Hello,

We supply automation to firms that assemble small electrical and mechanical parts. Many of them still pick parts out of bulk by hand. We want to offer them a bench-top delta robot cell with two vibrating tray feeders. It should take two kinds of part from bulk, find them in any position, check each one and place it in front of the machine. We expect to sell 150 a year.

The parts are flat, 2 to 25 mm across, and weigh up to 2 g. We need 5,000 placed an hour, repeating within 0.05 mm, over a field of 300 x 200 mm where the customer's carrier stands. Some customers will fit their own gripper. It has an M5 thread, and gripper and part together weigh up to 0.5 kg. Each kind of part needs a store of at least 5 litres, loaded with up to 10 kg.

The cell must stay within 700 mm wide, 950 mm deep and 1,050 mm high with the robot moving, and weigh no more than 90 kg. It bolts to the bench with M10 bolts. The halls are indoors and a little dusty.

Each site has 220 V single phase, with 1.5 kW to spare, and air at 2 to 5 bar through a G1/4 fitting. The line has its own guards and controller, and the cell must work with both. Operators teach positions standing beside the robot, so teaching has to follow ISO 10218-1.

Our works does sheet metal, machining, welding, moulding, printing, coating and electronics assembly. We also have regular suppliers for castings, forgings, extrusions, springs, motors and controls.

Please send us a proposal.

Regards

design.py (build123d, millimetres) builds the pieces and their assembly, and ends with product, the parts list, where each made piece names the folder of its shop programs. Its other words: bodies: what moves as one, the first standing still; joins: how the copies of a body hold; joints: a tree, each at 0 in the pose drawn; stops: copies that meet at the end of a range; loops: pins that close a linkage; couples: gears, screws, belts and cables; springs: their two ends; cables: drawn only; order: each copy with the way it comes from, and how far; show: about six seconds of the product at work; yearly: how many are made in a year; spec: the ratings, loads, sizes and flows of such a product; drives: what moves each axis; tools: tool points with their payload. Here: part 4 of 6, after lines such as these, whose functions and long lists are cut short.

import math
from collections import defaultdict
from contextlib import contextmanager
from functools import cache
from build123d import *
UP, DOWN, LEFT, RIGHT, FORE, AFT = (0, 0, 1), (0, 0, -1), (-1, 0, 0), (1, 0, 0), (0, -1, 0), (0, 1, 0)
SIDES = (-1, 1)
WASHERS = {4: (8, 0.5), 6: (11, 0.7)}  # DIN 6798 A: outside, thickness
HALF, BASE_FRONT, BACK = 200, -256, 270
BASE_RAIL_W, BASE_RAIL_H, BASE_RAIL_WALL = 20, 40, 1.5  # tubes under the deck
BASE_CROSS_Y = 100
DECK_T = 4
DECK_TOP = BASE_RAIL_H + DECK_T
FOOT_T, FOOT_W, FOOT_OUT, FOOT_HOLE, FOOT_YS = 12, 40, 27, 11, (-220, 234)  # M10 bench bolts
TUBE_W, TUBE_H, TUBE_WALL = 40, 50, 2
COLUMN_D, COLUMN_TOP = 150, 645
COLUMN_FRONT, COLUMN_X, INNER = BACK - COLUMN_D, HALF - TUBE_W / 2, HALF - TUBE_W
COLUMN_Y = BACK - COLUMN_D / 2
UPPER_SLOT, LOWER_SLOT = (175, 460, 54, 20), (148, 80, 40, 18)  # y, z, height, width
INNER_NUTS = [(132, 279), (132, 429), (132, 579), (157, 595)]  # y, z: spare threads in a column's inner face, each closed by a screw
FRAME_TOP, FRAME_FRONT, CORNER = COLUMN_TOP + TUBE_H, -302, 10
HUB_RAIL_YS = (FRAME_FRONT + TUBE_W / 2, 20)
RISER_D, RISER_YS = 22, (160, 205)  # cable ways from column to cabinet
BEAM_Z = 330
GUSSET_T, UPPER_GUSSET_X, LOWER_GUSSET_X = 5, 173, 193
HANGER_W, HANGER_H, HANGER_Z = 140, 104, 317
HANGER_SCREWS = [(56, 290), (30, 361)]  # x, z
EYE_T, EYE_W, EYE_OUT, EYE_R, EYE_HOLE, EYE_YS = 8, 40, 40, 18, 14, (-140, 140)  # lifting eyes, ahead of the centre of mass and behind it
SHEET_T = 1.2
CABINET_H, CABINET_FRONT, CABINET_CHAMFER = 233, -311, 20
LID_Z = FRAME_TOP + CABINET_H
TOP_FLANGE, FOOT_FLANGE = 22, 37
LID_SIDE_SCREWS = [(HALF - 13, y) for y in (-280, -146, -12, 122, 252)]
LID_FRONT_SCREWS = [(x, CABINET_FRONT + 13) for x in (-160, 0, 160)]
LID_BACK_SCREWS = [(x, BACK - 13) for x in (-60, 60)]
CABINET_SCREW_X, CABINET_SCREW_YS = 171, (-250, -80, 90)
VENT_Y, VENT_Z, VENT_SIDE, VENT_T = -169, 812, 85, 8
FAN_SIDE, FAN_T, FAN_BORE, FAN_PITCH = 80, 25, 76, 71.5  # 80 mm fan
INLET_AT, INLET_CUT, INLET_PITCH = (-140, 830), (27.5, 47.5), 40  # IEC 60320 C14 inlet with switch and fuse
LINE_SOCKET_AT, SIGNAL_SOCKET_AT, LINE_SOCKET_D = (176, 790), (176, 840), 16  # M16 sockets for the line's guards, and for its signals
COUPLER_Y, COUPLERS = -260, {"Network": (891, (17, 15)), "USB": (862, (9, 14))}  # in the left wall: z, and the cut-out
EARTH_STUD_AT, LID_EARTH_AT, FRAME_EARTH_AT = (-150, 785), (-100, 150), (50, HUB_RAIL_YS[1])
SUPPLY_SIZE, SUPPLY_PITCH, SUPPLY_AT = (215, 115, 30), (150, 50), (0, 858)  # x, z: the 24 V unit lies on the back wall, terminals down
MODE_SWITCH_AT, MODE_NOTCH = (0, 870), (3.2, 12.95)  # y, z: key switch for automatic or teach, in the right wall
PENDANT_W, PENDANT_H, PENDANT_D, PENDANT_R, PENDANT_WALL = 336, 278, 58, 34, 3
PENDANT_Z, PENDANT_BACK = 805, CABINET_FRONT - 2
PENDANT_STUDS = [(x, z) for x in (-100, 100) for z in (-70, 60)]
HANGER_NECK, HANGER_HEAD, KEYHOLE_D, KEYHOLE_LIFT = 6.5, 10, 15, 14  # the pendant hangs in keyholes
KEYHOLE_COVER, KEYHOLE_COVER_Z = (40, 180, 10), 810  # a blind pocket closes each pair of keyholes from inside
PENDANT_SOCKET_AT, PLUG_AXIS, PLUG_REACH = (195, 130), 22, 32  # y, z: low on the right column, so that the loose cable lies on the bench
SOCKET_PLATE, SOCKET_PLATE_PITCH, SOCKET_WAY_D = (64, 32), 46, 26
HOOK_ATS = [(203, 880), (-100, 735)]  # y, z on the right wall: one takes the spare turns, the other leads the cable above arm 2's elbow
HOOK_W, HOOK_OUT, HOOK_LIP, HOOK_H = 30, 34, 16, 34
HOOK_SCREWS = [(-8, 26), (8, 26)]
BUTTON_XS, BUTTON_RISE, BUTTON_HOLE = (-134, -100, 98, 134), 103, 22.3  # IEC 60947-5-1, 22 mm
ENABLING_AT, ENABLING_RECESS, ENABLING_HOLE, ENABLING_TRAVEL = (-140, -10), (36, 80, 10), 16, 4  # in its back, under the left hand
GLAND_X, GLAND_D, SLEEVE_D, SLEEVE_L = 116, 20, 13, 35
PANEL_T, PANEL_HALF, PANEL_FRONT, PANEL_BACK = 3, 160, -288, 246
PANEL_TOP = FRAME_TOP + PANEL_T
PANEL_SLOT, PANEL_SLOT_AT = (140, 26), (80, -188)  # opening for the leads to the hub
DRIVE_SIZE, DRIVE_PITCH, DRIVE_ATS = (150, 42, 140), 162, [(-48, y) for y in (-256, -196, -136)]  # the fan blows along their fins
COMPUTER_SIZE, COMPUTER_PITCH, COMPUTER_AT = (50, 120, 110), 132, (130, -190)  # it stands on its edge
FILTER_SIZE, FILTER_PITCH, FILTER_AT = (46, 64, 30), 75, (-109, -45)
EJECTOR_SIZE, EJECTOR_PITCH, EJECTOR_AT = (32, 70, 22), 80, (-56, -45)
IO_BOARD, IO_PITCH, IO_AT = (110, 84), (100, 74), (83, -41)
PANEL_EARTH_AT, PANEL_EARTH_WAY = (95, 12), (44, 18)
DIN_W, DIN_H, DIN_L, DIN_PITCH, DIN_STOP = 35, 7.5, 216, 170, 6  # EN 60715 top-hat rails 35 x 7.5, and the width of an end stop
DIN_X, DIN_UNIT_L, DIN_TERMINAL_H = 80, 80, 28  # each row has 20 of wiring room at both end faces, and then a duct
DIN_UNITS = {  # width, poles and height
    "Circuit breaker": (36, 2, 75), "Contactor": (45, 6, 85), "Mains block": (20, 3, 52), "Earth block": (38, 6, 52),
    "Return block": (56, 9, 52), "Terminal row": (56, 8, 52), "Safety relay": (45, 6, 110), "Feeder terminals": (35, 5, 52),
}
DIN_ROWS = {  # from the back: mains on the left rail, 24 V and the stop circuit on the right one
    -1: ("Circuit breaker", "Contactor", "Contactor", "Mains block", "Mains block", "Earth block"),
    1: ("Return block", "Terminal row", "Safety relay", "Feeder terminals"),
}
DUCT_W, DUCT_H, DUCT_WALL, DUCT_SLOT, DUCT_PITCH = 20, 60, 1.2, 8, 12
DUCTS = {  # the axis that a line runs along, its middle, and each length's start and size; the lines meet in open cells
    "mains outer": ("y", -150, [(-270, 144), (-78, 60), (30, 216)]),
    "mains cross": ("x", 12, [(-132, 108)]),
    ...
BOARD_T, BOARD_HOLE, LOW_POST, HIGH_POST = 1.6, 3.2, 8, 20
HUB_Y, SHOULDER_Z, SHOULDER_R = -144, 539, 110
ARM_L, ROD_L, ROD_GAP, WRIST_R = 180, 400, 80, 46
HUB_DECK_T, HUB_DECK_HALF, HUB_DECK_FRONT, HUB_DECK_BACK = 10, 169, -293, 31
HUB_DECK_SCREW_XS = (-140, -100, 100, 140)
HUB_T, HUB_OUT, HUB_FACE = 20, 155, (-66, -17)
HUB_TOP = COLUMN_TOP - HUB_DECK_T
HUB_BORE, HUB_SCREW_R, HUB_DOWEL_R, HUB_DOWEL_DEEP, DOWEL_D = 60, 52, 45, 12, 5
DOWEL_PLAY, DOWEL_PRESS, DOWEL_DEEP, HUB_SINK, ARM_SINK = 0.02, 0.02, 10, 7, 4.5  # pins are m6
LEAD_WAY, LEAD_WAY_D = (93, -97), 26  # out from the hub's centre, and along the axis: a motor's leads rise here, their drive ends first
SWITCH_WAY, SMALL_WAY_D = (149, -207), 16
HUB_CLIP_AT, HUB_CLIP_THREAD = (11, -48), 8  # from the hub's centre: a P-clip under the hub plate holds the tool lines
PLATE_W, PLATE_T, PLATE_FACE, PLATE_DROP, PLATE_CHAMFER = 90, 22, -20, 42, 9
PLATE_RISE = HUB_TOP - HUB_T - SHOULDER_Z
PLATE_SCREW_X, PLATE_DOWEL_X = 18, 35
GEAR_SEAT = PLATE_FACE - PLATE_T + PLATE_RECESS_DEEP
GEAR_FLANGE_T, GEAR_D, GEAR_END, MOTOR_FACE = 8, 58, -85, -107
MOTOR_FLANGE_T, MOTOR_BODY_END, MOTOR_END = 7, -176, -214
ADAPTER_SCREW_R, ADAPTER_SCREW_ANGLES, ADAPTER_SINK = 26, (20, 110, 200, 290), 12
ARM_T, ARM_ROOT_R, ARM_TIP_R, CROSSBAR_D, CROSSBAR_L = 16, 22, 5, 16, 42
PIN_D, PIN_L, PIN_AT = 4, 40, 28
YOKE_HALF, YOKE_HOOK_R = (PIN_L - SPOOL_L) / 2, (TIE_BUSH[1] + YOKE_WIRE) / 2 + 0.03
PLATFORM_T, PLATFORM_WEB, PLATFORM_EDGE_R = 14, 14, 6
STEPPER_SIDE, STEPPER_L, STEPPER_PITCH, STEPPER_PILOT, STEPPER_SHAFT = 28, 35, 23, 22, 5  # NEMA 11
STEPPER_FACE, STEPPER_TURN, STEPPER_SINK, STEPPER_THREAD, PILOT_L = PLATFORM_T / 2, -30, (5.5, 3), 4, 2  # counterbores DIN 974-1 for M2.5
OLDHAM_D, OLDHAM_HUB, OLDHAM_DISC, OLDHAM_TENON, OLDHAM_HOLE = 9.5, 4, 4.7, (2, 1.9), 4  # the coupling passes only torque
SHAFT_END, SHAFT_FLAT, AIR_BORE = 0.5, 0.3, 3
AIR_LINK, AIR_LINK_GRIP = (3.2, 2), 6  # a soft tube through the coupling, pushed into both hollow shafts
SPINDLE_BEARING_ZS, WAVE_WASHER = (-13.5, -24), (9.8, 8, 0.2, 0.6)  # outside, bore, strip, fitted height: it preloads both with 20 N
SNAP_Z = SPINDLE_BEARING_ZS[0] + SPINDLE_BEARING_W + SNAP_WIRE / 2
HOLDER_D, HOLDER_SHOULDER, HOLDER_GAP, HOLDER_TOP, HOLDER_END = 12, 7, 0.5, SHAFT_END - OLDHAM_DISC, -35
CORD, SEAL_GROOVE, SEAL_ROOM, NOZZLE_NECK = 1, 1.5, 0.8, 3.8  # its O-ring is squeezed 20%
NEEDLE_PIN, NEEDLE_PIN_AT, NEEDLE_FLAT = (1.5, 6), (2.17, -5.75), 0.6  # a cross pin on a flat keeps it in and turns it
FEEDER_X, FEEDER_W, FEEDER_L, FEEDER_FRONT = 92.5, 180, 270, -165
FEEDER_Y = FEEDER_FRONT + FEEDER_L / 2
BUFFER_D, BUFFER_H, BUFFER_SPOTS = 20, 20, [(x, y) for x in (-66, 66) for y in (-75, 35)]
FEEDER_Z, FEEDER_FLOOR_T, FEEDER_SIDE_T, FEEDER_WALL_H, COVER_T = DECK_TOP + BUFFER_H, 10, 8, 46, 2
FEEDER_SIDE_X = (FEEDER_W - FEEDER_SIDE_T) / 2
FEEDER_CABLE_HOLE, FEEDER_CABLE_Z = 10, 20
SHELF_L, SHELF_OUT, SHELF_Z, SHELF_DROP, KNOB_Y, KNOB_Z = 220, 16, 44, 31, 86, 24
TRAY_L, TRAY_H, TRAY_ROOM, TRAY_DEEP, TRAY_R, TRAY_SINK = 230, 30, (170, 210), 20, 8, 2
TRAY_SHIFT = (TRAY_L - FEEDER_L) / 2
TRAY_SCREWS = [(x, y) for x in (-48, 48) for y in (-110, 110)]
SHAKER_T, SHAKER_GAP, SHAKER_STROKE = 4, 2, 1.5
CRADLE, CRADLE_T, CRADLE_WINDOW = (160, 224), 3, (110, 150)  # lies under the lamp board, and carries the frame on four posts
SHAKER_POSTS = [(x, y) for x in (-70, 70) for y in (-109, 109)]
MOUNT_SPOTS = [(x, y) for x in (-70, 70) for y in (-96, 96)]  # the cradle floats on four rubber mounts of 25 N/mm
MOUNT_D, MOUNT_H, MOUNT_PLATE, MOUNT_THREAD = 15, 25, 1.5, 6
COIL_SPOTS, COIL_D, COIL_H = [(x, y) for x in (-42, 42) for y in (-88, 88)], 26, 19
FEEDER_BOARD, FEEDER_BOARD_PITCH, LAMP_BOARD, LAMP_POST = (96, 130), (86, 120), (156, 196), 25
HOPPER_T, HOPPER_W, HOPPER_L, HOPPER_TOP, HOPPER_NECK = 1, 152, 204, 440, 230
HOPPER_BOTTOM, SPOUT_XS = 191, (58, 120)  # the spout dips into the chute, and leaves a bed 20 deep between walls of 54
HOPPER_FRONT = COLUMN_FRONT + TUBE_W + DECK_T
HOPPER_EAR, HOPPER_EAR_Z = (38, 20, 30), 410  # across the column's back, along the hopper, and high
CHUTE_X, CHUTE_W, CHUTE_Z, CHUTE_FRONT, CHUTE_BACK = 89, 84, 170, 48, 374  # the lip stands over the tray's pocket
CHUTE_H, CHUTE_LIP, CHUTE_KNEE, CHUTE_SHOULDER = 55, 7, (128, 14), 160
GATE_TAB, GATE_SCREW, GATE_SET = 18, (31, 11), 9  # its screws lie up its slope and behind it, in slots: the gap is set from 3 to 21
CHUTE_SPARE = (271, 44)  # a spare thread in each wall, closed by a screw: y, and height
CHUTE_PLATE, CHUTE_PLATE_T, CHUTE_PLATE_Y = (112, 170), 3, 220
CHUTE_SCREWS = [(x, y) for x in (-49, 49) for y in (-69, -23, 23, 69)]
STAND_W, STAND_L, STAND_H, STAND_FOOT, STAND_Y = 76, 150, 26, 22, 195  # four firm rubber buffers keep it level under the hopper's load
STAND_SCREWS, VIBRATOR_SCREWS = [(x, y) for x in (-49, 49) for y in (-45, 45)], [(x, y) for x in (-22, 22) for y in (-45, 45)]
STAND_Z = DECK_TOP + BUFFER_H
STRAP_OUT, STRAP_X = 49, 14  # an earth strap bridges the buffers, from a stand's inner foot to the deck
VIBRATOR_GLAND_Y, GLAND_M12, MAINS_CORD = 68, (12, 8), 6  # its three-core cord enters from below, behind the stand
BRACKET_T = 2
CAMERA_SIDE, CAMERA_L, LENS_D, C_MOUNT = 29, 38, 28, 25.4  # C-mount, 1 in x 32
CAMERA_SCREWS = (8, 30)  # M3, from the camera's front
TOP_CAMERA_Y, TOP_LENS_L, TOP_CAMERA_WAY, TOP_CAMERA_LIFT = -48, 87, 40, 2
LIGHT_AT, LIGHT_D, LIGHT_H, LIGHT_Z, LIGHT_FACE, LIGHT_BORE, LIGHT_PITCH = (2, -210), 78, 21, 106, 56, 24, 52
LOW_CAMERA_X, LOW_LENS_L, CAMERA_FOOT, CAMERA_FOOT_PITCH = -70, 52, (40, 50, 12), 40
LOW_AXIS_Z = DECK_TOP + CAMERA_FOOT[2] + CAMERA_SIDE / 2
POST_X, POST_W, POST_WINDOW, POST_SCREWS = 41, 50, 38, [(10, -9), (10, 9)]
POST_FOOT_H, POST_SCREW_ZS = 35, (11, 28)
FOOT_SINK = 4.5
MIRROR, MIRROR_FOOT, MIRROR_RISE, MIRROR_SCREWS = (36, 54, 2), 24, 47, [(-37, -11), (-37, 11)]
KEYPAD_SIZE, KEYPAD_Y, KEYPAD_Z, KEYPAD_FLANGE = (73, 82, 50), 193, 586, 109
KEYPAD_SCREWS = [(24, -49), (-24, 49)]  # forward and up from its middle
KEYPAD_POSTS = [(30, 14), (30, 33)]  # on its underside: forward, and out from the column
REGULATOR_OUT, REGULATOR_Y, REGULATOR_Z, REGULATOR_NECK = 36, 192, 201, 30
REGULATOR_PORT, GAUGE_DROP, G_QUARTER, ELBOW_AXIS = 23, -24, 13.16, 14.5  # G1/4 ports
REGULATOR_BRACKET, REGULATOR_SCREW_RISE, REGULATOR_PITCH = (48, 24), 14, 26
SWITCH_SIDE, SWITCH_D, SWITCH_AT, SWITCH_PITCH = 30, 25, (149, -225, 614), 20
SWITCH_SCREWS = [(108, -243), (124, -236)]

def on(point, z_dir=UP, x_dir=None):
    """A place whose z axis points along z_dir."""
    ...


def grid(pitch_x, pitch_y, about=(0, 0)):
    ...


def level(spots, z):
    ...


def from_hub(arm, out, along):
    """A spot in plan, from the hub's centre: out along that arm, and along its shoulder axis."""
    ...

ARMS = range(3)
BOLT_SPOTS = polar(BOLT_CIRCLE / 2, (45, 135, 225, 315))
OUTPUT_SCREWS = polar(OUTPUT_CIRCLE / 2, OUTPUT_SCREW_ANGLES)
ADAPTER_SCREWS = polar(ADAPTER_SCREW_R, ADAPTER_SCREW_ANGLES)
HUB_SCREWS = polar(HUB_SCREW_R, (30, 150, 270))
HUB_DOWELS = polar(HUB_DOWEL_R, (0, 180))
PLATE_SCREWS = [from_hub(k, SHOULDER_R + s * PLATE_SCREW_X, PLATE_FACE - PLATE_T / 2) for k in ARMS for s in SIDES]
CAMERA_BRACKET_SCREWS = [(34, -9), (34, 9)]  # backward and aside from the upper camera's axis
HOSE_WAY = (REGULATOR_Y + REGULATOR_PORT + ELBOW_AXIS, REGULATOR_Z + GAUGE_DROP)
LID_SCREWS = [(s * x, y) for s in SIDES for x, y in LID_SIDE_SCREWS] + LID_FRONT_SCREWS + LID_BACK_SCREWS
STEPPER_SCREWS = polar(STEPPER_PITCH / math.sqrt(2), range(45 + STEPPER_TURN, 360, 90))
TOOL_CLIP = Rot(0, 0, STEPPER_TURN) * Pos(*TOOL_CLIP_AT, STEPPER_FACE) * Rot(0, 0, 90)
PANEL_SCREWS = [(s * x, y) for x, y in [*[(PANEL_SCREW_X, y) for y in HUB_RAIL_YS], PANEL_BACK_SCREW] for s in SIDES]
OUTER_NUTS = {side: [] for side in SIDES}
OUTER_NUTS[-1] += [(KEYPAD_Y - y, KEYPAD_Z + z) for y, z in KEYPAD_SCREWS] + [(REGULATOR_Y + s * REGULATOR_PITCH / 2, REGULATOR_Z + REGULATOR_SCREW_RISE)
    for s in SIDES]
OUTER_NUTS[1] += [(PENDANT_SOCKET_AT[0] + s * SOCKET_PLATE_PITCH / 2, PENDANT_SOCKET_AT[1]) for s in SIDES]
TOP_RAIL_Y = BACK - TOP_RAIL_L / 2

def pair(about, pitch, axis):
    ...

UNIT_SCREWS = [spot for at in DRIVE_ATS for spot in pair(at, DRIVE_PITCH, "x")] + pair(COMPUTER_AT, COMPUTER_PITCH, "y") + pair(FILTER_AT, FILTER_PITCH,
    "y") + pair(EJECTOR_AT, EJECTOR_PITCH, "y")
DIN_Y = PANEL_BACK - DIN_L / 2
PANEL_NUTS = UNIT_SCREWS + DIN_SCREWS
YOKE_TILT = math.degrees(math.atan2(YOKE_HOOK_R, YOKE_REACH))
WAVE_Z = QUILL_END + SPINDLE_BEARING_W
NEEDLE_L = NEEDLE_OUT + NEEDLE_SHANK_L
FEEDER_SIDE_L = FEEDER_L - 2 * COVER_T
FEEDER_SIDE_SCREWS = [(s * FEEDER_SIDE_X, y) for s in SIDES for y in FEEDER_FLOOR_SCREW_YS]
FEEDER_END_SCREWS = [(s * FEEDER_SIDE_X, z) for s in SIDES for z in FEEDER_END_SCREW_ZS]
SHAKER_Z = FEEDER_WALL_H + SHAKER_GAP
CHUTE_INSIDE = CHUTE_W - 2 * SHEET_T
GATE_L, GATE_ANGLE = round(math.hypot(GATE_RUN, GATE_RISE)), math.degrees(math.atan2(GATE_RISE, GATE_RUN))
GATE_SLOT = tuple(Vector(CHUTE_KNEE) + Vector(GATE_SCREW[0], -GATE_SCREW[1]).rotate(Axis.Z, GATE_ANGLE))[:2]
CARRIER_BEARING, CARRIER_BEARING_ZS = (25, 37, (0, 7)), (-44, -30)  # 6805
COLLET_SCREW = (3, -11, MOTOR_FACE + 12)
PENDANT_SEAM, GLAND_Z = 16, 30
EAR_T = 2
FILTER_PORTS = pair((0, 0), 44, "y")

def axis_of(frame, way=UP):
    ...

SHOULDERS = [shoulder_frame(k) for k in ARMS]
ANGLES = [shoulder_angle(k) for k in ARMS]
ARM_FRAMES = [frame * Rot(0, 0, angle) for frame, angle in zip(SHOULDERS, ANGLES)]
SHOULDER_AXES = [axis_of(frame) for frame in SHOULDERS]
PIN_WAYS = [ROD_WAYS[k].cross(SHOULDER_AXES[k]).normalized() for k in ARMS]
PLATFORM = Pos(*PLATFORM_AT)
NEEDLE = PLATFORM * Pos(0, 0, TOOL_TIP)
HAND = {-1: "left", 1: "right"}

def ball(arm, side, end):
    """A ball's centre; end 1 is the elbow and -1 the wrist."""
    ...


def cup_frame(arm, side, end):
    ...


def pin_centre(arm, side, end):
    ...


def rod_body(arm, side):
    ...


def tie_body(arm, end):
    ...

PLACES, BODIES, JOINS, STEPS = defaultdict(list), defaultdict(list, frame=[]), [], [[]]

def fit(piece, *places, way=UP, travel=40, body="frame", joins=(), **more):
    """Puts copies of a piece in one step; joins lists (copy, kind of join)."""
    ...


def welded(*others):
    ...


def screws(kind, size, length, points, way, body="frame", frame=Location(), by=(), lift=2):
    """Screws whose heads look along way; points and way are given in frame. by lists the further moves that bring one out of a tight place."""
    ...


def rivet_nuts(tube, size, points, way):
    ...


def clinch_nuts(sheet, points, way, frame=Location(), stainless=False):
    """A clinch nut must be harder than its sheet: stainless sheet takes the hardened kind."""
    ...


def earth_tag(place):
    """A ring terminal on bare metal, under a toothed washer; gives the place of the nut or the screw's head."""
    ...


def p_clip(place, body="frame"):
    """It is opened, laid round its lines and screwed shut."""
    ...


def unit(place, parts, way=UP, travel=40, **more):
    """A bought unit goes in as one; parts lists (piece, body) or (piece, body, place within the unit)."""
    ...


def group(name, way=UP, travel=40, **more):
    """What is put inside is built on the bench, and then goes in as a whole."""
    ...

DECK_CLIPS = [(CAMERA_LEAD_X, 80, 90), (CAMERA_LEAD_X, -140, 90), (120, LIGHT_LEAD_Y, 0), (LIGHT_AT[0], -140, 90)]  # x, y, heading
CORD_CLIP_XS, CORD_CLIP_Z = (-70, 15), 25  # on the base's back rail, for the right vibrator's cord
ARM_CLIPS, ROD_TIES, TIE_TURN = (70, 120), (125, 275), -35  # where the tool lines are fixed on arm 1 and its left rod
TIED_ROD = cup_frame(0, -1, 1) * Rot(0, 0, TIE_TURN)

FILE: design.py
def build_frame():
    """MIG welded in a jig, drilled as a whole and powder coated; then the rivet nuts are set."""
    deck = fit("Base deck", Pos(0, 0, BASE_RAIL_H))
    mid, z, inset = (BASE_FRONT + BACK) / 2, BASE_RAIL_H / 2, BASE_RAIL_W / 2
    rails = {s: fit("Base side rail", Pos(s * (HALF - inset), mid, z) * Rot(0, 0, -90 * s), way=DOWN, joins=welded(deck)) for s in SIDES}
    ends = [fit("Base end rail", place, way=DOWN, travel=50, joins=welded(deck, *rails.values()))
        for place in (Pos(0, BASE_FRONT + inset, z) * Rot(0, 0, 180), Pos(0, BACK - inset, z))]
    fit("Base cross rail", Pos(0, BASE_CROSS_Y, z), way=DOWN, travel=50, joins=welded(deck, *rails.values()))
    fit("Ledge rim", Pos(-HALF, 0, BASE_RAIL_H - FOOT_T), way=LEFT, travel=60, joins=welded(deck))
    for s in SIDES:
        fit("Foot tab", *[Pos(s * HALF, y, 0) * Rot(0, 0, 90 - 90 * s) for y in FOOT_YS], way=(s, 0, 0), joins=welded(rails[s]))
    columns = {s: fit(f"{HAND[s].title()} column", Pos(s * COLUMN_X, COLUMN_Y, DECK_TOP), joins=welded(deck)) for s in SIDES}
    beam = fit("Crossbeam", Pos(0, COLUMN_FRONT + TUBE_W / 2, BEAM_Z), way=FORE, travel=50, joins=welded(*columns.values()))
    fit("Hopper hanger", on((0, HOPPER_FRONT, HANGER_Z), FORE, RIGHT), way=AFT, travel=120, joins=welded(beam))
    fit("Crossbeam", Pos(0, BACK - TUBE_W / 2, COLUMN_TOP - TUBE_H / 2), way=AFT, travel=50, joins=welded(*columns.values()))
    z = COLUMN_TOP + TUBE_H / 2
    tops = {s: fit(f"{HAND[s].title()} top rail", Pos(s * COLUMN_X, TOP_RAIL_Y, z) * Rot(0, 0, -90 * s), joins=welded(columns[s])) for s in SIDES}
    back = fit("Back top rail", Pos(0, BACK - TUBE_W / 2, z), travel=60, joins=welded(*tops.values()))
    front, rear = fit("Hub rail", *[Pos(0, y, z) for y in HUB_RAIL_YS], travel=60, joins=welded(*tops.values()))
    for s in SIDES:
        fit("Corner cap", Pos(s * INNER, FRAME_FRONT + CORNER / 2, z) * Rot(0, 90 - 90 * s, 0), way=FORE, joins=welded(tops[s], front))
        fit("Lifting eye", *[Pos(s * HALF, y, z) * Rot(0, 0, 90 - 90 * s) for y in EYE_YS], way=(s, 0, 0), joins=welded(tops[s]))
        fit("Upper gusset", on((s * UPPER_GUSSET_X, COLUMN_FRONT, COLUMN_TOP), LEFT, FORE), way=(s, 0, 0), joins=welded(columns[s], tops[s]))
        fit("Lower gusset", on((s * LOWER_GUSSET_X, COLUMN_FRONT, DECK_TOP), LEFT, FORE), way=(s, 0, 0), joins=welded(columns[s], deck))
    for s in SIDES:
        rivet_nuts(columns[s], 4, [(s * HALF, y, z) for y, z in OUTER_NUTS[s]], (s, 0, 0))
        rivet_nuts(columns[s], 4, [(s * INNER, y, z) for y, z in INNER_NUTS], (-s, 0, 0))
        rivet_nuts(columns[s], 4, [(s * COLUMN_X, BACK, HOPPER_EAR_Z)], AFT)
        rivet_nuts(tops[s], 4, [(s * CABINET_SCREW_X, y, FRAME_TOP) for y in CABINET_SCREW_YS], UP)
        fit("Long cable bush", *[Pos(s * COLUMN_X, y, FRAME_TOP) for y in RISER_YS], travel=60, joins=[(tops[s], "snap")])
        fit("Lower slot grommet", on((s * INNER, *LOWER_SLOT[:2]), (-s, 0, 0), UP), way=(-s, 0, 0), travel=10, joins=[(columns[s], "snap")])
    for k, rail in enumerate((front, rear, back)):
        rivet_nuts(rail, 4, level(PANEL_SCREWS[2 * k : 2 * k + 2] + [FRAME_EARTH_AT] * (rail == rear), FRAME_TOP), UP)
    for rail, y in zip((front, rear), HUB_RAIL_YS):
        rivet_nuts(rail, 6, [(x, y, COLUMN_TOP) for x in HUB_DECK_SCREW_XS], DOWN)
    fit("Upper slot grommet", on((-HALF, *UPPER_SLOT[:2]), LEFT, UP), way=LEFT, travel=10, joins=[(columns[-1], "snap")])
    fit("Small cable bush", on((-HALF, *HOSE_WAY), LEFT), way=LEFT, travel=10, joins=[(columns[-1], "snap")])
    fit("Cable clip", *[Pos(x, y, DECK_TOP) * Rot(0, 0, turn) for x, y, turn in DECK_CLIPS], travel=10, joins=[(deck, "glue")])
    fit("Cable clip", *[on((x, BACK, CORD_CLIP_Z), AFT, RIGHT) for x in CORD_CLIP_XS], way=AFT, travel=10, joins=[(ends[1], "glue")])


def dowels(plate, round_one, diamond):
    """A pair of locating pins; the diamond pin's x axis lies along the line between them."""
    for piece, place in (("Dowel 5x20", round_one), ("Diamond pin", diamond)):
        fit(piece, place, travel=15, joins=[(plate, "press")])


def build_shoulder(k):
    frame, arm, out, name = SHOULDERS[k], ARM_FRAMES[k], SHOULDER_AXES[k], f"arm {k + 1}"
    plate = fit("Motor plate", frame)
    dowels(plate, *[frame * on((s * PLATE_DOWEL_X, DOWEL_DEEP - PLATE_RISE, PLATE_FACE - PLATE_T / 2), FORE, RIGHT) for s in SIDES])
    gears = [("Gearbox case", "frame"), ("Gearbox seal", "frame"), *[("Gearbox bearing", "frame", Pos(0, 0, z)) for z in CARRIER_BEARING_ZS],
        ("Gearbox carrier", name, Rot(0, 0, ANGLES[k])), ("Gearbox first stage", f"first stage {k + 1}"), ("Gearbox sun", f"rotor {k + 1}")]
    unit(frame, gears, -out)
    screws("Cap", 5, 20, level(BOLT_SPOTS, GEAR_SEAT - GEAR_FLANGE_T), DOWN, frame=frame, lift=40)
    web = fit("Upper arm", arm, way=out, body=name)
    if k == 0:
        fit("Cable clip", *[arm * Pos(reach, 0, ARM_T / 2) for reach in ARM_CLIPS], way=out, travel=10, body=name, joins=[(web, "glue")])
    screws("Cap", 4, 20, level(OUTPUT_SCREWS, ARM_T / 2 - ARM_SINK), UP, name, arm)
    for side in SIDES:
        fit("Ball stud", arm * on((ARM_L, 0, side * ROD_GAP / 2), (0, 0, -side)), way=out * side, travel=15, body=name)


def build_motor(k):
    """Adapter and motor go on when the hub hangs in the frame, so that they cover no screw before it is tight."""
    frame, away, body = SHOULDERS[k], -SHOULDER_AXES[k], f"rotor {k + 1}"
    fit("Gearbox adapter", frame, way=away)
    screws("Cap", 3, 16, level(ADAPTER_SCREWS, MOTOR_FACE + ADAPTER_SINK), DOWN, frame=frame, lift=ADAPTER_SINK + 2)
    motor = [(f"Servo {part}", "frame") for part in ("housing", "cap", "stator", "front bearing", "back bearing", "brake", "encoder")]
    *_, rotor = unit(frame, [*motor, ("Servo rotor", body)], away)
    JOINS.append([f"Gearbox sun-{k + 1}", rotor, "clamp"])
    screws("Cap", 5, 20, level(BOLT_SPOTS, MOTOR_FACE - MOTOR_FLANGE_T), DOWN, frame=frame)
    fit("Cap screw M4x12", frame * on(COLLET_SCREW, RIGHT), way=axis_of(frame, RIGHT), travel=45, body=body)


def build_hub():
    hub = Pos(0, HUB_Y, HUB_TOP - HUB_T)
    with group("hub", DOWN, 80):
        plate = fit("Hub plate", hub)
        p_clip(hub * on((*HUB_CLIP_AT, 0), DOWN, RIGHT))
        for k in ARMS:
            with group(f"shoulder {k + 1}", DOWN, 20):
                build_shoulder(k)
            screws("Cap", 6, 25, level(PLATE_SCREWS[2 * k : 2 * k + 2], HUB_T - HUB_SINK), UP, frame=hub)
        dowels(plate, *[hub * Pos(x, y, HUB_T - HUB_DOWEL_DEEP) for x, y in HUB_DOWELS])
        deck = fit("Hub deck", Pos(0, HUB_Y, HUB_TOP))
        fit("Large cable bush", *[hub * Pos(*from_hub(k, *LEAD_WAY), HUB_T + HUB_DECK_T) for k in ARMS], joins=[(deck, "snap")])
        fit("Medium cable bush", Pos(*SWITCH_WAY, COLUMN_TOP), joins=[(deck, "snap")])
        screws("Cap", 6, 25, level(HUB_SCREWS, HUB_T + HUB_DECK_T), UP, frame=hub)
        eye = Pos(0, TOP_CAMERA_Y, COLUMN_TOP) * Rot(0, 0, 90)
        with group("upper camera", UP, 100):
            fit("Upper camera", eye * Pos(0, 0, TOP_CAMERA_LIFT))
            fit("Upper lens", eye * Pos(0, 0, TOP_CAMERA_LIFT), way=DOWN, travel=10)
            fit("Camera bracket", eye, way=AFT)
            screws("Button", 3, 6, [(CAMERA_SIDE / 2 + BRACKET_T, 0, z + TOP_CAMERA_LIFT) for z in CAMERA_SCREWS], RIGHT, frame=eye)
        screws("Cap", 4, 10, level(CAMERA_BRACKET_SCREWS, BRACKET_T), UP, frame=eye)
    screws("Countersunk", 6, 25, [(x, y, HUB_TOP) for x in HUB_DECK_SCREW_XS for y in HUB_RAIL_YS], DOWN, lift=150)
    with group("vacuum switch", RIGHT, 120):
        fit("Switch bracket", Pos(*SWITCH_AT))
        unit(on(SWITCH_AT, FORE, RIGHT), [("Vacuum switch", "frame"), ("Vacuum switch display", "frame")], FORE)
        screws("Button", 3, 6, [(s * SWITCH_PITCH / 2, BRACKET_T, -8) for s in SIDES], AFT, frame=Pos(*SWITCH_AT))
    screws("Cap", 4, 10, level(SWITCH_SCREWS, HUB_TOP - BRACKET_T), DOWN)
    for k in ARMS:
        build_motor(k)


def bolt_down(frame, spots):
    """Screws from under the deck into the rubber buffers that stand on it."""
    under = BASE_RAIL_H - WASHERS[6][1] - frame.position.Z
    fit("Toothed washer M6", *[frame * Pos(x, y, under) for x, y in spots], way=DOWN, travel=10)
    screws("Cap", 6, 10, level(spots, under), DOWN, frame=frame)


def strap_tags(side):
    """The places of an earth strap's terminals, on a chute's stand and on the deck."""
    return [Pos(side * x, STAND_Y, z) * Rot(0, 0, 180) for x, z in ((CHUTE_X - STRAP_OUT, STAND_Z + BRACKET_T), (STRAP_X, DECK_TOP))]


def vibrator_gland(side):
    return on((side * CHUTE_X, CHUTE_PLATE_Y + VIBRATOR_GLAND_Y, STAND_Z + STAND_H), DOWN, RIGHT)

def build_chute(side):
    x, name = side * CHUTE_X, f"{HAND[side]} chute"
    stand, chute, tags = Pos(x, STAND_Y, STAND_Z) * Rot(0, 0, 90 - 90 * side), Pos(x, 0, CHUTE_Z), strap_tags(side)
    gate = chute * Pos(0, *CHUTE_KNEE) * Rot(GATE_ANGLE, 0, 0)
    with group(f"{name} on its drive", AFT, 330):
        clinch_nuts(fit("Chute stand", stand), [(-STRAP_OUT, 0, 0)], DOWN, stand, stainless=True)
        fit("Button screw M4x8", earth_tag(tags[0]))
        fit("Chute buffer", *[stand * Pos(*at, -BUFFER_H) for at in STAND_SCREWS], way=DOWN)
        fit("Toothed washer M6", *[stand * Pos(*at, BRACKET_T) for at in STAND_SCREWS])
        screws("Cap", 6, 8, level(STAND_SCREWS, BRACKET_T + WASHERS[6][1]), UP, frame=stand, lift=STAND_H)
        fit("Chute vibrator", Pos(x, CHUTE_PLATE_Y, STAND_Z + STAND_H))
        screws("Cap", 5, 10, level(VIBRATOR_SCREWS, STAND_H - BRACKET_T), DOWN, frame=stand, lift=STAND_H + BUFFER_H)
        fit("Cable gland", vibrator_gland(side), way=DOWN, travel=15)
        with group(name):  # TIG welded
            trough = fit("Chute", chute)
            for s in SIDES:
                clinch_nuts(trough, [(s * CHUTE_INSIDE / 2, *CHUTE_SPARE)], (-s, 0, 0), chute, stainless=True)
            fit("Chute plate", chute * Pos(0, CHUTE_PLATE_Y, -CHUTE_PLATE_T), way=DOWN, joins=welded(trough))
            fit("Chute end", chute * on((0, CHUTE_BACK + SHEET_T, 0), FORE, RIGHT), way=AFT, joins=welded(trough))
            fit("Chute divider", chute * on((0, 0, 0), RIGHT, AFT), travel=70, joins=welded(trough))
        screws("Cap", 5, 10, level(CHUTE_SCREWS, 0), UP, frame=chute * Pos(0, CHUTE_PLATE_Y, 0))
        with group(f"{name}'s gate", UP, 70):
            slide = fit("Chute gate", gate)
            for s in SIDES:
                clinch_nuts(slide, [(s * (CHUTE_INSIDE / 2 - SHEET_T), GATE_SCREW[0], -GATE_SCREW[1])], (-s, 0, 0), gate, stainless=True)
        for s in SIDES:
            screws("Button", 4, 6, [(s * CHUTE_W / 2, *at) for at in (GATE_SLOT, CHUTE_SPARE)], (s, 0, 0), frame=chute)
    bolt_down(stand, STAND_SCREWS)
    fit("Button screw M4x6", earth_tag(tags[1]))


def build_hopper(side):
    middle, lift = Pos(0, HOPPER_FRONT + HOPPER_L / 2, HOPPER_BOTTOM), HOPPER_NECK - HOPPER_BOTTOM
    with group(f"{HAND[side]} hopper", path=[[0, 2, 0], [0, 0, lift], [0, 220, 0]]):  # TIG welded in a jig, seams polished
        front = fit("Hopper front", middle * on((0, (HOPPER_T - HOPPER_L) / 2, 0), (0, -side, 0), (side, 0, 0)))
        clinch_nuts(front, [(side * x, HOPPER_FRONT + HOPPER_T, z) for x, z in HANGER_SCREWS], AFT, stainless=True)
        inner = fit("Hopper inner wall", middle * Rot(0, 0, 90 - 90 * side), way=AFT, joins=welded(front))
        outer = fit(f"Hopper {HAND[side]} wall", middle, way=AFT, joins=welded(front))
        fit("Hopper back", middle * on((0, (HOPPER_L - HOPPER_T) / 2, 0), (0, -side, 0), (side, 0, 0)), way=AFT, joins=welded(inner, outer))
        fit("Hopper ear", Pos(side * HOPPER_W, BACK, HOPPER_EAR_Z) * Rot(0, 90 - 90 * side, 0), way=(side, 0, 0), joins=welded(outer))
    screws("Countersunk", 4, 8, [(side * x, HOPPER_FRONT - DECK_T, z) for x, z in HANGER_SCREWS], FORE, lift=TUBE_W)
    screws("Button", 4, 16, [(side * COLUMN_X, BACK + BRACKET_T, HOPPER_EAR_Z)], AFT)


def feeder_frame(side):
    return Pos(side * FEEDER_X, FEEDER_Y, FEEDER_Z + FEEDER_FLOOR_T)


def build_feeder(side):
    floor, shaker = feeder_frame(side), f"{HAND[side]} tray"
    tray, outward = floor * Pos(0, TRAY_SHIFT, 0), floor * Rot(0, 0, 90 - 90 * side) * Pos(FEEDER_W / 2, 0, 0)
    posts, boards = grid(*FEEDER_BOARD_PITCH), LOW_POST + BOARD_T
    with group(f"{HAND[side]} feeder", FORE, 400):
        fit("Feeder floor", floor)
        fit("Rubber buffer", *[floor * Pos(x, y, -FEEDER_FLOOR_T - BUFFER_H) for x, y in BUFFER_SPOTS], way=DOWN)
        fit("Toothed washer M6", *[floor * Pos(x, y, 0) for x, y in BUFFER_SPOTS])
        screws("Cap", 6, 16, level(BUFFER_SPOTS, WASHERS[6][1]), UP, frame=floor)
        fit("Feeder side", *[floor * Pos(s * FEEDER_SIDE_X, 0, 0) for s in SIDES])
        screws("Cap", 3, 16, level(FEEDER_SIDE_SCREWS, -FEEDER_FLOOR_T), DOWN, frame=floor)
        for x, y in COIL_SPOTS:
            unit(tray * Pos(x, y, 0), [("Voice coil", "frame"), ("Voice coil mover", shaker)], travel=50)
        screws("Countersunk", 4, 16, level(COIL_SPOTS, -FEEDER_FLOOR_T), DOWN, frame=tray)
        for x, y in MOUNT_SPOTS:
            unit(tray * Pos(x, y, 0), [("Mount plate", "frame"), ("Mount rubber", "frame"), ("Mount plate", shaker, on((0, 0, MOUNT_H), DOWN))], travel=50)
        screws("Cap", 4, 14, level(MOUNT_SPOTS, -FEEDER_FLOOR_T), DOWN, frame=tray)
        fit("Short standoff", *[tray * Pos(x, y, 0) for x, y in posts], travel=50)
        fit("Feeder board", tray * Pos(0, 0, LOW_POST), travel=50)
        fit("Lamp standoff", *[tray * Pos(x, y, boards) for x, y in posts], travel=50)
        with group(f"{HAND[side]} cradle"):
            fit("Shaker cradle", tray * Pos(0, 0, MOUNT_H), body=shaker)
            fit("Long standoff", *[tray * Pos(x, y, MOUNT_H + CRADLE_T) for x, y in SHAKER_POSTS], body=shaker)
            fit("Nut M3", *[tray * on(point, DOWN, RIGHT) for point in level(SHAKER_POSTS, MOUNT_H)], way=DOWN, travel=10, body=shaker)
        screws("Countersunk", 4, 8, level(COIL_SPOTS, MOUNT_H + CRADLE_T), UP, shaker, tray, lift=20)  # these centre the coils in their gaps
        screws("Button", 4, 8, level(MOUNT_SPOTS, MOUNT_H + CRADLE_T), UP, shaker, tray, lift=20)
        fit("Lamp board", tray * Pos(0, 0, boards + LAMP_POST))
        screws("Button", 3, 6, level(posts, boards + LAMP_POST + BOARD_T), UP, frame=tray)
        fit("Shaker frame", tray * Pos(0, 0, SHAKER_Z), body=shaker)
        screws("Countersunk", 3, 8, level(SHAKER_POSTS, SHAKER_Z + SHAKER_T), UP, shaker, tray)
        fit("Tray", tray * Pos(0, 0, SHAKER_Z + SHAKER_T), body=shaker)
        screws("Cap", 3, 35, level(TRAY_SCREWS, SHAKER_Z + SHAKER_T + TRAY_H - TRAY_SINK), UP, shaker, tray)
        fit("Feeder front", floor * on((0, -FEEDER_SIDE_L / 2, 0), FORE, RIGHT), way=FORE)
        back = fit("Feeder back", floor * Pos(0, FEEDER_L / 2, 0), way=AFT, travel=50)
        fit("Cord grip", floor * on((0, FEEDER_L / 2, FEEDER_CABLE_Z), AFT), way=AFT, joins=[(back, "snap")])
        for end in SIDES:
            screws("Button", 3, 8, [(x, end * FEEDER_L / 2, z) for x, z in FEEDER_END_SCREWS], (0, end, 0), frame=floor)
        fit("Feeder shelf", outward, way=(side, 0, 0))
        fit("Thumb knob", *[outward * on((COVER_T, s * KNOB_Y, KNOB_Z), RIGHT) for s in SIDES], way=(side, 0, 0), travel=15)
    bolt_down(floor, BUFFER_SPOTS)


def build_lower_camera():
    axis, foot = Pos(*LIGHT_AT, DECK_TOP), Pos(LOW_CAMERA_X - CAMERA_L / 2, LIGHT_AT[1], DECK_TOP)
    lamp, eye = axis * Pos(0, 0, LIGHT_Z - DECK_TOP), on((LOW_CAMERA_X, LIGHT_AT[1], LOW_AXIS_Z), LEFT, DOWN)
    with group("light foot"):
        clinch_nuts(fit("Light foot", axis), [(POST_X - 2 * BRACKET_T, 0, z) for z in POST_SCREW_ZS], LEFT, axis, stainless=True)
    screws("Button", 4, 6, level(POST_SCREWS, BRACKET_T), UP, frame=axis)
    with group("mirror", LEFT, 90):
        carrier = fit("Mirror carrier", axis)
        fit("Mirror", axis * Pos(0, 0, LOW_AXIS_Z - DECK_TOP) * Rot(0, -45, 0), way=(-1, 0, 1), joins=[(carrier, "glue")])
    screws("Button", 4, 6, level(MIRROR_SCREWS, BRACKET_T), UP, frame=axis)
    with group("ring light", RIGHT, 200):
        fit("Light post", axis)
        unit(lamp, [("Ring light", "frame"), ("Ring light diffuser", "frame")])
        screws("Button", 3, 6, level(pair((0, 0), LIGHT_PITCH, "x"), -BRACKET_T), DOWN, frame=lamp)
    screws("Button", 4, 6, [(POST_X, 0, z) for z in POST_SCREW_ZS], RIGHT, frame=axis)
    with group("lower camera", LEFT, 70):
        fit("Camera foot", foot)
        fit("Lower camera", eye)
        screws("Cap", 3, 12, [(CAMERA_L / 2 - z, 0, FOOT_SINK) for z in CAMERA_SCREWS], DOWN, frame=foot)
        fit("Lower lens", eye, way=RIGHT, travel=10)
    screws("Cap", 4, 12, level(pair((0, 0), CAMERA_FOOT_PITCH, "y"), CAMERA_FOOT[2] - FOOT_SINK), UP, frame=foot, by=[(0, -100, 0)], lift=50)


KEYPAD = on((-HALF, KEYPAD_Y, KEYPAD_Z), LEFT, FORE)
REGULATOR = Pos(-HALF - REGULATOR_OUT, REGULATOR_Y, REGULATOR_Z)
AIR_OUTLET = REGULATOR * on((0, REGULATOR_PORT, GAUGE_DROP), AFT, RIGHT)
PENDANT_SOCKET = on((HALF + BRACKET_T, *PENDANT_SOCKET_AT), RIGHT, DOWN)


def panel_socket(piece, place, wall, **way_in):
    fit(piece, place, way=axis_of(place))
    fit("Socket nut", place * on((0, 0, -wall), DOWN), way=axis_of(place, DOWN), **way_in)


def build_column_fittings():
    for s in SIDES:
        screws("Cap", 4, 10, [(s * INNER, y, z) for y, z in INNER_NUTS], (-s, 0, 0))
    with group("pendant socket", RIGHT):
        fit("Socket plate", PENDANT_SOCKET)
        panel_socket("Pendant socket", PENDANT_SOCKET, BRACKET_T)
    screws("Button", 4, 12, level(pair((0, 0), SOCKET_PLATE_PITCH, "y"), 0), UP, frame=PENDANT_SOCKET)
    posts = [("Keypad post", "frame", on((x, -KEYPAD_SIZE[1] / 2, z), FORE)) for x, z in KEYPAD_POSTS]
    unit(KEYPAD, [(f"Keypad {part}", "frame") for part in ("case", "face", "display", "button", "terminals")] + posts, LEFT)
    screws("Button", 4, 12, level(KEYPAD_SCREWS, EAR_T), UP, frame=KEYPAD)
    fit("Regulator bracket", REGULATOR, way=LEFT)
    screws("Cap", 4, 12, [(REGULATOR_OUT - BRACKET_T, s * REGULATOR_PITCH / 2, REGULATOR_SCREW_RISE) for s in SIDES], LEFT, frame=REGULATOR)
    with group("regulator", DOWN, 42):
        unit(REGULATOR, [(part, "frame") for part in ("Regulator body", "Regulator bowl", "Regulator filter", "Gauge dial")])
        fit("Push-in elbow", AIR_OUTLET, way=AFT, travel=10)
    fit("Regulator nut", REGULATOR * Pos(0, 0, BRACKET_T))


PANEL = Pos(0, 0, PANEL_TOP)
EARTH_TAGS = {
    "plate": PANEL * Pos(*PANEL_EARTH_AT) * Rot(0, 0, -90),
    "frame": Pos(*FRAME_EARTH_AT, FRAME_TOP) * Rot(0, 0, -90),
    "cabinet": on((EARTH_STUD_AT[0], BACK - SHEET_T, EARTH_STUD_AT[1]), FORE, RIGHT),
    "lid": on((*LID_EARTH_AT, LID_Z), DOWN, RIGHT),
}


DIN_PLACES = defaultdict(list)  # each copy's rail and y


def build_rail(side):
    def along(y):
        return PANEL * Pos(side * DIN_X, y) * Rot(0, 0, 90)

    rail, y = fit("DIN rail", along(DIN_Y)), PANEL_BACK - DIN_STOP
    screws("Button", 4, 8, level(pair((side * DIN_X, DIN_Y), DIN_PITCH, "y"), PANEL_TOP + 1), UP)
    for piece in DIN_ROWS[side]:
        width = DIN_UNITS[piece][0]
        DIN_PLACES[piece].append((side, y - width / 2))
        fit(piece, along(y - width / 2), joins=[(rail, "snap")])
        y -= width
    fit("End stop", along(PANEL_BACK - DIN_STOP / 2), along(y - DIN_STOP / 2), joins=[(rail, "snap")])


def stick_ducts(names, floor, z, **way_in):
    for name in names:
        axis, middle, lengths = DUCTS[name]
        for start, length in lengths:
            place = Pos(start, middle, z) if axis == "x" else Pos(middle, start, z) * Rot(0, 0, 90)
            fit(f"Duct {length}", place, travel=20, joins=[(floor, "glue")], **way_in)


def build_electrics():
    with group("mounting plate"):
        plate = fit("Mounting plate", Pos(0, 0, FRAME_TOP))
        clinch_nuts(plate, level(PANEL_NUTS, FRAME_TOP), DOWN)
        fit("Clinch stud", Pos(*PANEL_EARTH_AT, FRAME_TOP), way=DOWN, travel=15, joins=[(plate, "press")])
        fit("Nut M4", earth_tag(EARTH_TAGS["plate"]))
        fit("Plate grommet", on((*PANEL_SLOT_AT, PANEL_TOP), UP, AFT), travel=10, joins=[(plate, "snap")])
        for side in SIDES:
            build_rail(side)
        fit("Servo drive", *[PANEL * Pos(*at) for at in DRIVE_ATS])
        for piece, at in (("Computer", COMPUTER_AT), ("Vacuum ejector", EJECTOR_AT)):
            fit(piece, PANEL * Pos(*at))
        unit(PANEL * Pos(*FILTER_AT), [("Mains filter", "frame"), *[("Filter terminals", "frame", Pos(*at)) for at in FILTER_PORTS]])
        screws("Button", 4, 8, level(UNIT_SCREWS, PANEL_TOP + EAR_T), UP)
        fit("Short standoff", *[PANEL * Pos(*at) for at in grid(*IO_PITCH, IO_AT)])
        fit("Nut M3", *[on(point, DOWN) for point in level(grid(*IO_PITCH, IO_AT), FRAME_TOP)], way=DOWN, travel=10)
        fit("Output board", PANEL * Pos(*IO_AT, LOW_POST))
        screws("Button", 3, 6, level(grid(*IO_PITCH, IO_AT), PANEL_TOP + LOW_POST + BOARD_T), UP)
        stick_ducts([name for name in DUCTS if name != "left wall"], plate, PANEL_TOP)
    screws("Button", 4, 16, level(PANEL_SCREWS, PANEL_TOP), UP)
    fit("Button screw M4x12", earth_tag(EARTH_TAGS["frame"]))


PENDANT = on((0, PENDANT_BACK, PENDANT_Z), FORE, RIGHT)
BUTTONS = ("Emergency stop", "Reset button", "Stop button", "Start button")
PENDANT_GLAND = on((GLAND_X, -PENDANT_H / 2, GLAND_Z), FORE)
INLET, LINE_SOCKET, SIGNAL_SOCKET, EARTH_STUD = (on((x, BACK, z), AFT, LEFT) for x, z in (INLET_AT, LINE_SOCKET_AT, SIGNAL_SOCKET_AT, EARTH_STUD_AT))
ENABLING_SWITCH = on((*ENABLING_AT, ENABLING_RECESS[2]), DOWN)
SUPPLY = on((SUPPLY_AT[0], BACK - SHEET_T, SUPPLY_AT[1]), FORE, RIGHT)
MODE_SWITCH, HOOKS = on((HALF, *MODE_SWITCH_AT), RIGHT, AFT), [Pos(HALF, *at) for at in HOOK_ATS]
COVER_BACK, COVER_CLIP_Z = CABINET_FRONT + SHEET_T + KEYHOLE_COVER[2], 880
SOCKET_PINS = {"Line socket": 6, "Signal socket": 8, "Pendant socket": 19}
COUPLER_PLACES = {name: on((-HALF, COUPLER_Y, z), LEFT, FORE) for name, (z, _) in COUPLERS.items()}


def build_wall(piece, at, way, nuts, *neighbours):
    with group(f"{piece.lower()} with nuts", way, 50):
        wall = fit(piece, Pos(*at, FRAME_TOP), joins=welded(*neighbours))
        clinch_nuts(wall, level(nuts, LID_Z - SHEET_T), DOWN)
        for hook in HOOKS * (way == RIGHT):
            clinch_nuts(wall, [(-SHEET_T, y, z) for y, z in HOOK_SCREWS], LEFT, hook)
    return wall


def build_cabinet():
    with group("cabinet", UP, 200):  # TIG welded and ground at the corners
        back = build_wall("Cabinet back", (0, BACK), AFT, LID_BACK_SCREWS)
        sides = [build_wall(f"Cabinet {HAND[s]}", (s * HALF, 0), (s, 0, 0), [(s * x, y) for x, y in LID_SIDE_SCREWS], back) for s in SIDES]
        front = build_wall("Cabinet front", (0, CABINET_FRONT), FORE, LID_FRONT_SCREWS, *sides)
        for x, _ in PENDANT_STUDS[::2]:
            cover = fit("Keyhole cover", on((x, COVER_BACK, KEYHOLE_COVER_Z), FORE, RIGHT), way=AFT, joins=welded(front))
            fit("Cable clip", on((x, COVER_BACK, COVER_CLIP_Z), AFT, RIGHT), way=AFT, travel=10, joins=[(cover, "glue")])
        fit("Mains inlet", INLET, way=AFT)
        screws("Countersunk", 3, 8, level(pair((0, 0), INLET_PITCH, "x"), 3), UP, frame=INLET)
        fit("Nut M3", *[INLET * on(p, DOWN) for p in level(pair((0, 0), INLET_PITCH, "x"), -SHEET_T)], path=[[0, -40, 0], [0, 0, CABINET_H]])
        for piece, place in (("Line socket", LINE_SOCKET), ("Signal socket", SIGNAL_SOCKET)):
            panel_socket(piece, place, SHEET_T, path=[[0, -40, 0], [-30, 0, 0], [0, 0, CABINET_H]])
        unit(MODE_SWITCH, [("Mode switch head", "frame"), ("Mode key", "mode key", Rot(0, 0, 45))], RIGHT)
        fit("Mode switch nut", MODE_SWITCH, way=LEFT)
        fit("Mode switch contacts", MODE_SWITCH, way=LEFT)
        for name, place in COUPLER_PLACES.items():
            fit(f"{name} coupler", place, way=LEFT, joins=[(sides[0], "snap")])
        for hook in HOOKS:
            fit("Cable hook", hook, way=RIGHT)
            screws("Button", 4, 6, [(BRACKET_T, y, z) for y, z in HOOK_SCREWS], RIGHT, frame=hook, lift=HOOK_OUT)
        screws("Button", 4, 8, [(0, 0, 0)], UP, frame=EARTH_STUD)
        fit("Nut M4", earth_tag(EARTH_TAGS["cabinet"]), way=FORE)
        fit("Power supply", SUPPLY, way=FORE)
        screws("Button", 4, 6, level(grid(*SUPPLY_PITCH), -SHEET_T), DOWN, frame=SUPPLY)
        for s in SIDES:
            vent = on((s * HALF, VENT_Y, VENT_Z), (s, 0, 0), (0, s, 0))
            unit(vent, [("Vent cover", "frame"), ("Vent mat", "frame")], (s, 0, 0))
            if s < 0:
                fit("Fan", vent * Pos(0, 0, -SHEET_T - FAN_T), way=RIGHT)
            screws("Button", 3, 30 if s < 0 else 6, level(grid(FAN_PITCH, FAN_PITCH), -SHEET_T - FAN_T * (s < 0)), DOWN, frame=vent, by=[(0, 0, CABINET_H)],
                lift=32)
    screws("Button", 4, 12, [(s * CABINET_SCREW_X, y, FRAME_TOP + SHEET_T) for s in SIDES for y in CABINET_SCREW_YS], UP, lift=CABINET_H + 10)
    stick_ducts(["left wall"], sides[0], FRAME_TOP + SHEET_T, path=[[0, 0, DUCT_H + 10], [TOP_FLANGE, 0, 0], [0, 0, CABINET_H]])
    with group("pendant", path=[[0, 0, KEYHOLE_LIFT], [0, -40, 0]]):  # it lifts off for teaching
        buttons = [Pos(x, BUTTON_RISE, PENDANT_D) for x in BUTTON_XS]
        parts = [(part, "pendant") for part in ("Pendant back", "Pendant front", "Pendant strap", "Touch panel", "Screen gasket", "Screen glass")]
        parts += [("Pendant gland", "pendant", PENDANT_GLAND), ("Pendant sleeve", "pendant", PENDANT_GLAND),
            *[("Button body", "pendant", at) for at in buttons]]
        parts += [(cap, cap.lower(), at) for cap, at in zip(BUTTONS, buttons)]
        parts += [("Enabling switch", "pendant", ENABLING_SWITCH), ("Enabling button", "enabling button", ENABLING_SWITCH)]
        unit(PENDANT, parts, FORE)
        fit("Keyhole stud", *[on((x, CABINET_FRONT, PENDANT_Z + z), AFT) for x, z in PENDANT_STUDS], way=AFT, travel=10, body="pendant")
    fit("Pendant plug", PENDANT_SOCKET, way=RIGHT)


def build_lid():
    with group("lid"):
        lid = fit("Cabinet lid", Pos(0, 0, LID_Z))
        fit("Clinch stud", on((*LID_EARTH_AT, LID_Z + SHEET_T), DOWN), travel=15, joins=[(lid, "press")])
        fit("Nut M4", earth_tag(EARTH_TAGS["lid"]), way=DOWN)
    screws("Cap", 4, 6, level(LID_SCREWS, LID_Z + SHEET_T), UP)


NOZZLE_MOTOR = PLATFORM * Rot(0, 0, STEPPER_TURN)


def coupling_hub(place):
    fit("Coupling hub", place, way=axis_of(place, DOWN), travel=15, body="nozzle")
    screws("Set", 2, 2, [(0, STEPPER_SHAFT / 2 - SHAFT_FLAT + 2, OLDHAM_HUB / 2)], AFT, "nozzle", place, lift=6)


def spindle_bearing(z):
    """Goes in from above; gives its inner ring."""
    return unit(PLATFORM * Pos(0, 0, z), [("Spindle outer ring", "platform"), ("Spindle inner ring", "nozzle")], UP, 25)[1]


def build_spindle(platform):
    """A cartridge that is built and tried on the bench, and pressed in by its flange. No press force passes through a bearing's balls."""
    with group("spindle"):
        quill = fit("Quill", PLATFORM, body="platform")
        fit("Wave washer", PLATFORM * Pos(0, 0, WAVE_Z), way=DOWN, travel=10, body="platform")
        upper = spindle_bearing(SPINDLE_BEARING_ZS[0])
        with group("spindle shaft", DOWN, 25):  # pressed into the upper inner ring, which a tubular anvil backs through the quill's bore
            holder = fit("Nozzle holder", PLATFORM, body="nozzle")
            lower = spindle_bearing(SPINDLE_BEARING_ZS[1])  # pressed down to the shoulder by its inner ring, while the holder stands on the anvil
        JOINS.extend([holder, inner, "press"] for inner in (upper, lower))
        fit("Snap ring", PLATFORM * Pos(0, 0, SNAP_Z), travel=20, body="nozzle", joins=[(holder, "snap")])
        coupling_hub(PLATFORM * Pos(0, 0, HOLDER_TOP) * Rot(0, 180, 0))
        fit("Coupling disc", PLATFORM * Pos(0, 0, HOLDER_TOP), travel=15, body="nozzle")
    JOINS.append([quill, platform, "press"])

def build_linkage():
    with group("platform", FORE, 150):
        platform = fit("Platform", PLATFORM, body="platform")
        for k in ARMS:
            for side in SIDES:
                fit("Ball stud", on(ball(k, side, -1), SHOULDER_AXES[k] * -side, UP), way=SHOULDER_AXES[k] * side, travel=12, body="platform")
        build_spindle(platform)
        with group("nozzle motor"):
            _, shaft = unit(NOZZLE_MOTOR, [("Nozzle motor", "platform"), ("Nozzle motor shaft", "nozzle", Rot(0, 0, 90 - STEPPER_TURN))])
            coupling_hub(PLATFORM * Pos(0, 0, SHAFT_END) * Rot(0, 0, 90))
            link = fit("Air link", PLATFORM * Pos(0, 0, HOLDER_TOP - AIR_LINK_GRIP), way=DOWN, travel=10, body="nozzle", joins=[(shaft, "press")])
        JOINS.append([link, "Nozzle holder-1", "press"])
        screws("Cap", 2.5, 14, level(STEPPER_SCREWS, STEPPER_SINK[1] - PLATFORM_T / 2), DOWN, "platform", PLATFORM, lift=6)
        p_clip(PLATFORM * TOOL_CLIP, "platform")
        with group("nozzle", DOWN, 10):  # changed by hand to suit the part
            nozzle = fit("Nozzle", PLATFORM * Pos(0, 0, HOLDER_END), body="nozzle")
            fit("Nozzle seal", PLATFORM * Pos(0, 0, HOLDER_END + SEAL_GROOVE / 2), body="nozzle")
            fit("Needle spring", NEEDLE * Pos(0, 0, NEEDLE_L), way=DOWN, travel=20, body="nozzle")
            fit("Needle", NEEDLE, way=DOWN, travel=10, body="needle")
            fit("Needle pin", PLATFORM * Pos(0, 0, HOLDER_END) * on((0, *NEEDLE_PIN_AT), RIGHT, AFT), way=RIGHT, travel=15, body="nozzle",
                joins=[(nozzle, "press")])
    for k, aside in zip(ARMS, ([0, -200, 0], [330, 0, 0], [-330, 0, 0])):
        for side in SIDES:
            body = rod_body(k, side)
            with group(body, path=[list(axis_of(cup_frame(k, side, 1), LEFT) * 8), list(PIN_WAYS[k] * 30), aside]):  # bonded in a length jig
                rod = fit("Carbon rod", cup_frame(k, side, 1), body=body)
                for end in SIDES:
                    frame = cup_frame(k, side, end)
                    cup = fit("Cup", frame, way=axis_of(frame, DOWN), travel=25, body=body, joins=[(rod, "glue")])
                    fit("Liner", frame * on((0, 0, 0), RIGHT), way=axis_of(frame, RIGHT), travel=10, body=body, joins=[(cup, "snap")])
                    pin = fit("Tie pin", frame * on((0, -PIN_L / 2, PIN_AT), AFT), way=PIN_WAYS[k], body=body, joins=[(cup, "press")])
                    for s in SIDES:
                        seat = frame * on((0, s * YOKE_HALF, PIN_AT), (0, s, 0), LEFT)
                        spool = fit("Spool", seat, way=axis_of(seat), travel=10, body=body, joins=[(pin, "press")])
                        fit("Tie bush", seat, way=axis_of(seat, LEFT), travel=15, body=body, joins=[(spool, "snap")])
        for end in SIDES:
            body, axis = tie_body(k, end), SHOULDER_AXES[k]
            across = PIN_WAYS[k].cross(axis)
            yokes = [fit("Yoke", on(pin_centre(k, s, end), across, axis * -s) * Rot(0, -YOKE_TILT, 0), body=body, in_place="opened") for s in SIDES]
            fit("Tie spring", on(pin_centre(k, 0, end), axis, across), body=body, joins=[(yoke, "linked") for yoke in yokes], in_place="opened")
    fit("Cable tie", *[TIED_ROD * Pos(0, 0, z) for z in ROD_TIES], body=rod_body(0, -1), joins=[("Carbon rod-1", "tie")], in_place="tied")


build_frame()
build_hub()
for hand in SIDES:
    build_chute(hand)
build_column_fittings()
for hand in SIDES:
    build_hopper(hand)
for hand in SIDES:
    build_feeder(hand)
build_lower_camera()
build_electrics()
build_cabinet()
build_linkage()
build_lid()


# ---------------------------------------------------------------- wiring and air lines
# Rails
#   220 V AC, 6.8 A: inlet with switch and fuse > breaker C10 > filter > 24 V unit, and > contactor 1 > contactor 2 > live and neutral blocks,
#     with a way each for the three servo drives and the keypad unit.
#   24 V DC, 10.6 of 14.6 A: 24 V unit > terminal row, one load on each fuse: computer with cameras and pendant 2.1 A (4 A), output board 0.6 A (2 A),
#     safety relay with both coils 0.4 A (1 A), fan 0.1 A (1 A), logic and brake of each drive 0.6 A (2 A).
#   24 V DC, switched: 24 V unit > third poles of both contactors, 2.5 mm2 > feeder terminals > feeders 2 x 2.3 A (4 A each), nozzle motor's driver 1 A (2 A).
#   0 V: each load has its own way on the return block, which is bonded to earth.   5 V, 0.1 A: a regulator on the output board and on each feeder board.
#   Earth: inlet > earth block, with a way each for cabinet, lid, frame, mounting plate, 24 V unit, 0 V, the three drives and the keypad unit.
#     Each chute vibrator is earthed twice: by the third core of its cord, and by a strap from its stand to the deck.
#   Air, 0.2 to 0.5 MPa: regulator > 6 mm hose > valves and ejector > 4 mm tubes to the vacuum switch and to the nozzle motor's hollow shaft.
# Loads and inputs
#   Shoulder motors 1 to 3, 2.8 A and 8.4 A peak, and their brakes, 0.3 A: servo drives 1 to 3, motor cables 4 x 0.75 + 2 x 0.34 mm2.
#     A drive closes its brake whenever it gives no torque; a key held on the pendant opens it, to free an arm after a stop.
#   Encoders 1 to 3: servo drives 1 to 3, encoder cables.   Drives: computer, EtherCAT from drive to drive.
#   Nozzle motor, 1 A, and its encoder, whose index is the zero: stepper driver and inputs on the output board, tool lead along arm 1.
#   Suction and release valves, ring light, run inputs of the keypad unit: output board.   Vacuum switch: input of the output board.
#   Voice coils 4 x 0.5 A and lamp board: feeder board, fed by the feeder cable (24 V and RS-485).   Chute vibrators: keypad unit, cords 3 x 0.75 mm2.
#   Cameras, pendant, network and USB couplers: computer.   Signal socket: three inputs and three outputs of the computer, for the handshake with the line.
# Plugs of the output board: each lead has a series or a pin count of its own, but for the two bus leads, which are wired alike.
# Stop circuit
#   Emergency stop and enabling switch (pendant socket), guards (line socket) and mode key, two channels each > safety relay.
#   Automatic: it runs while the emergency stop and the guards are closed.
#   Teach (ISO 10218-1): the enabling switch, held at half travel, takes the guards' place, and the relay's speed line holds each drive to its safely
#     limited speed of 25 degrees a second, which is at most 250 mm/s at the tool. Turning the key stops the robot, and asks for a reset.
#   To stop, the relay's stop line at once makes the drives brake to rest; 0.3 s later it opens both channels of their safe torque off, and drops both
#   contactors, whose mirror contacts must close before it can be reset. That cuts shoulders, nozzle motor, feeders and chutes.
#   The output board's logic and the ejector stay on, and the suction valve keeps its state without current: the part stays on the tool.
# Mains lies in the ducts round the left rail, 24 V and signals in the others; the 24 V cores that cross to the contactors are insulated for mains
# Black single cores are returns; the other black, grey and green cables are sheathed, and are drawn to one terminal of a plug or relay

CABLES = []
MAINS, LOW_VOLTS, SIGNAL, EARTH, JACKET, AIR = ("brown rubber", "blue rubber"), "red rubber", "grey rubber", "#9cc41c rubber", "black rubber", "black rubber"


def cable(diameter, finish, *corners, bend=0):
    """A run through corners, rounded to four diameters or to bend as far as its legs allow; a corner is a point on the frame, or (body, point)."""
    bodies, points = zip(*[(c[0], Vector(c[1])) if isinstance(tuple(c)[0], str) else ("frame", Vector(c)) for c in corners])
    legs, through = [end - start for start, end in zip(points, points[1:])], []
    needs = [0, *[max((bend or 4.2 * diameter) * math.tan(math.radians(a.get_angle(b)) / 2), 0.5) for a, b in zip(legs, legs[1:])], 0]
    shares = [(leg.length - 0.4) / max(needs[k] + needs[k + 1], 0.5) for k, leg in enumerate(legs)]
    cuts = [need * min(1, *shares[max(k - 1, 0) : k + 1]) for k, need in enumerate(needs)]
    for k, leg in enumerate(legs):
        way = leg.normalized()
        through += [[bodies[k], list(points[k] + way * cuts[k]), list(way)], [bodies[k + 1], list(points[k + 1] - way * cuts[k + 1]), list(way)]]
    CABLES.append({"d": diameter, "finish": finish, "through": through})


def twin(diameter, aside, *corners):
    """A red and a black core, side by side."""
    for side, colour in zip(SIDES, (LOW_VOLTS, JACKET)):
        cable(diameter, colour, *[Vector(corner) + Vector(aside) * (side * diameter / 2) for corner in corners])


def raised(point, z):
    return (*tuple(point)[:2], z)


def over(start, end, z):
    """Up from one terminal to the height z, across, and down to the other."""
    return start, raised(start, z), raised(end, z), end
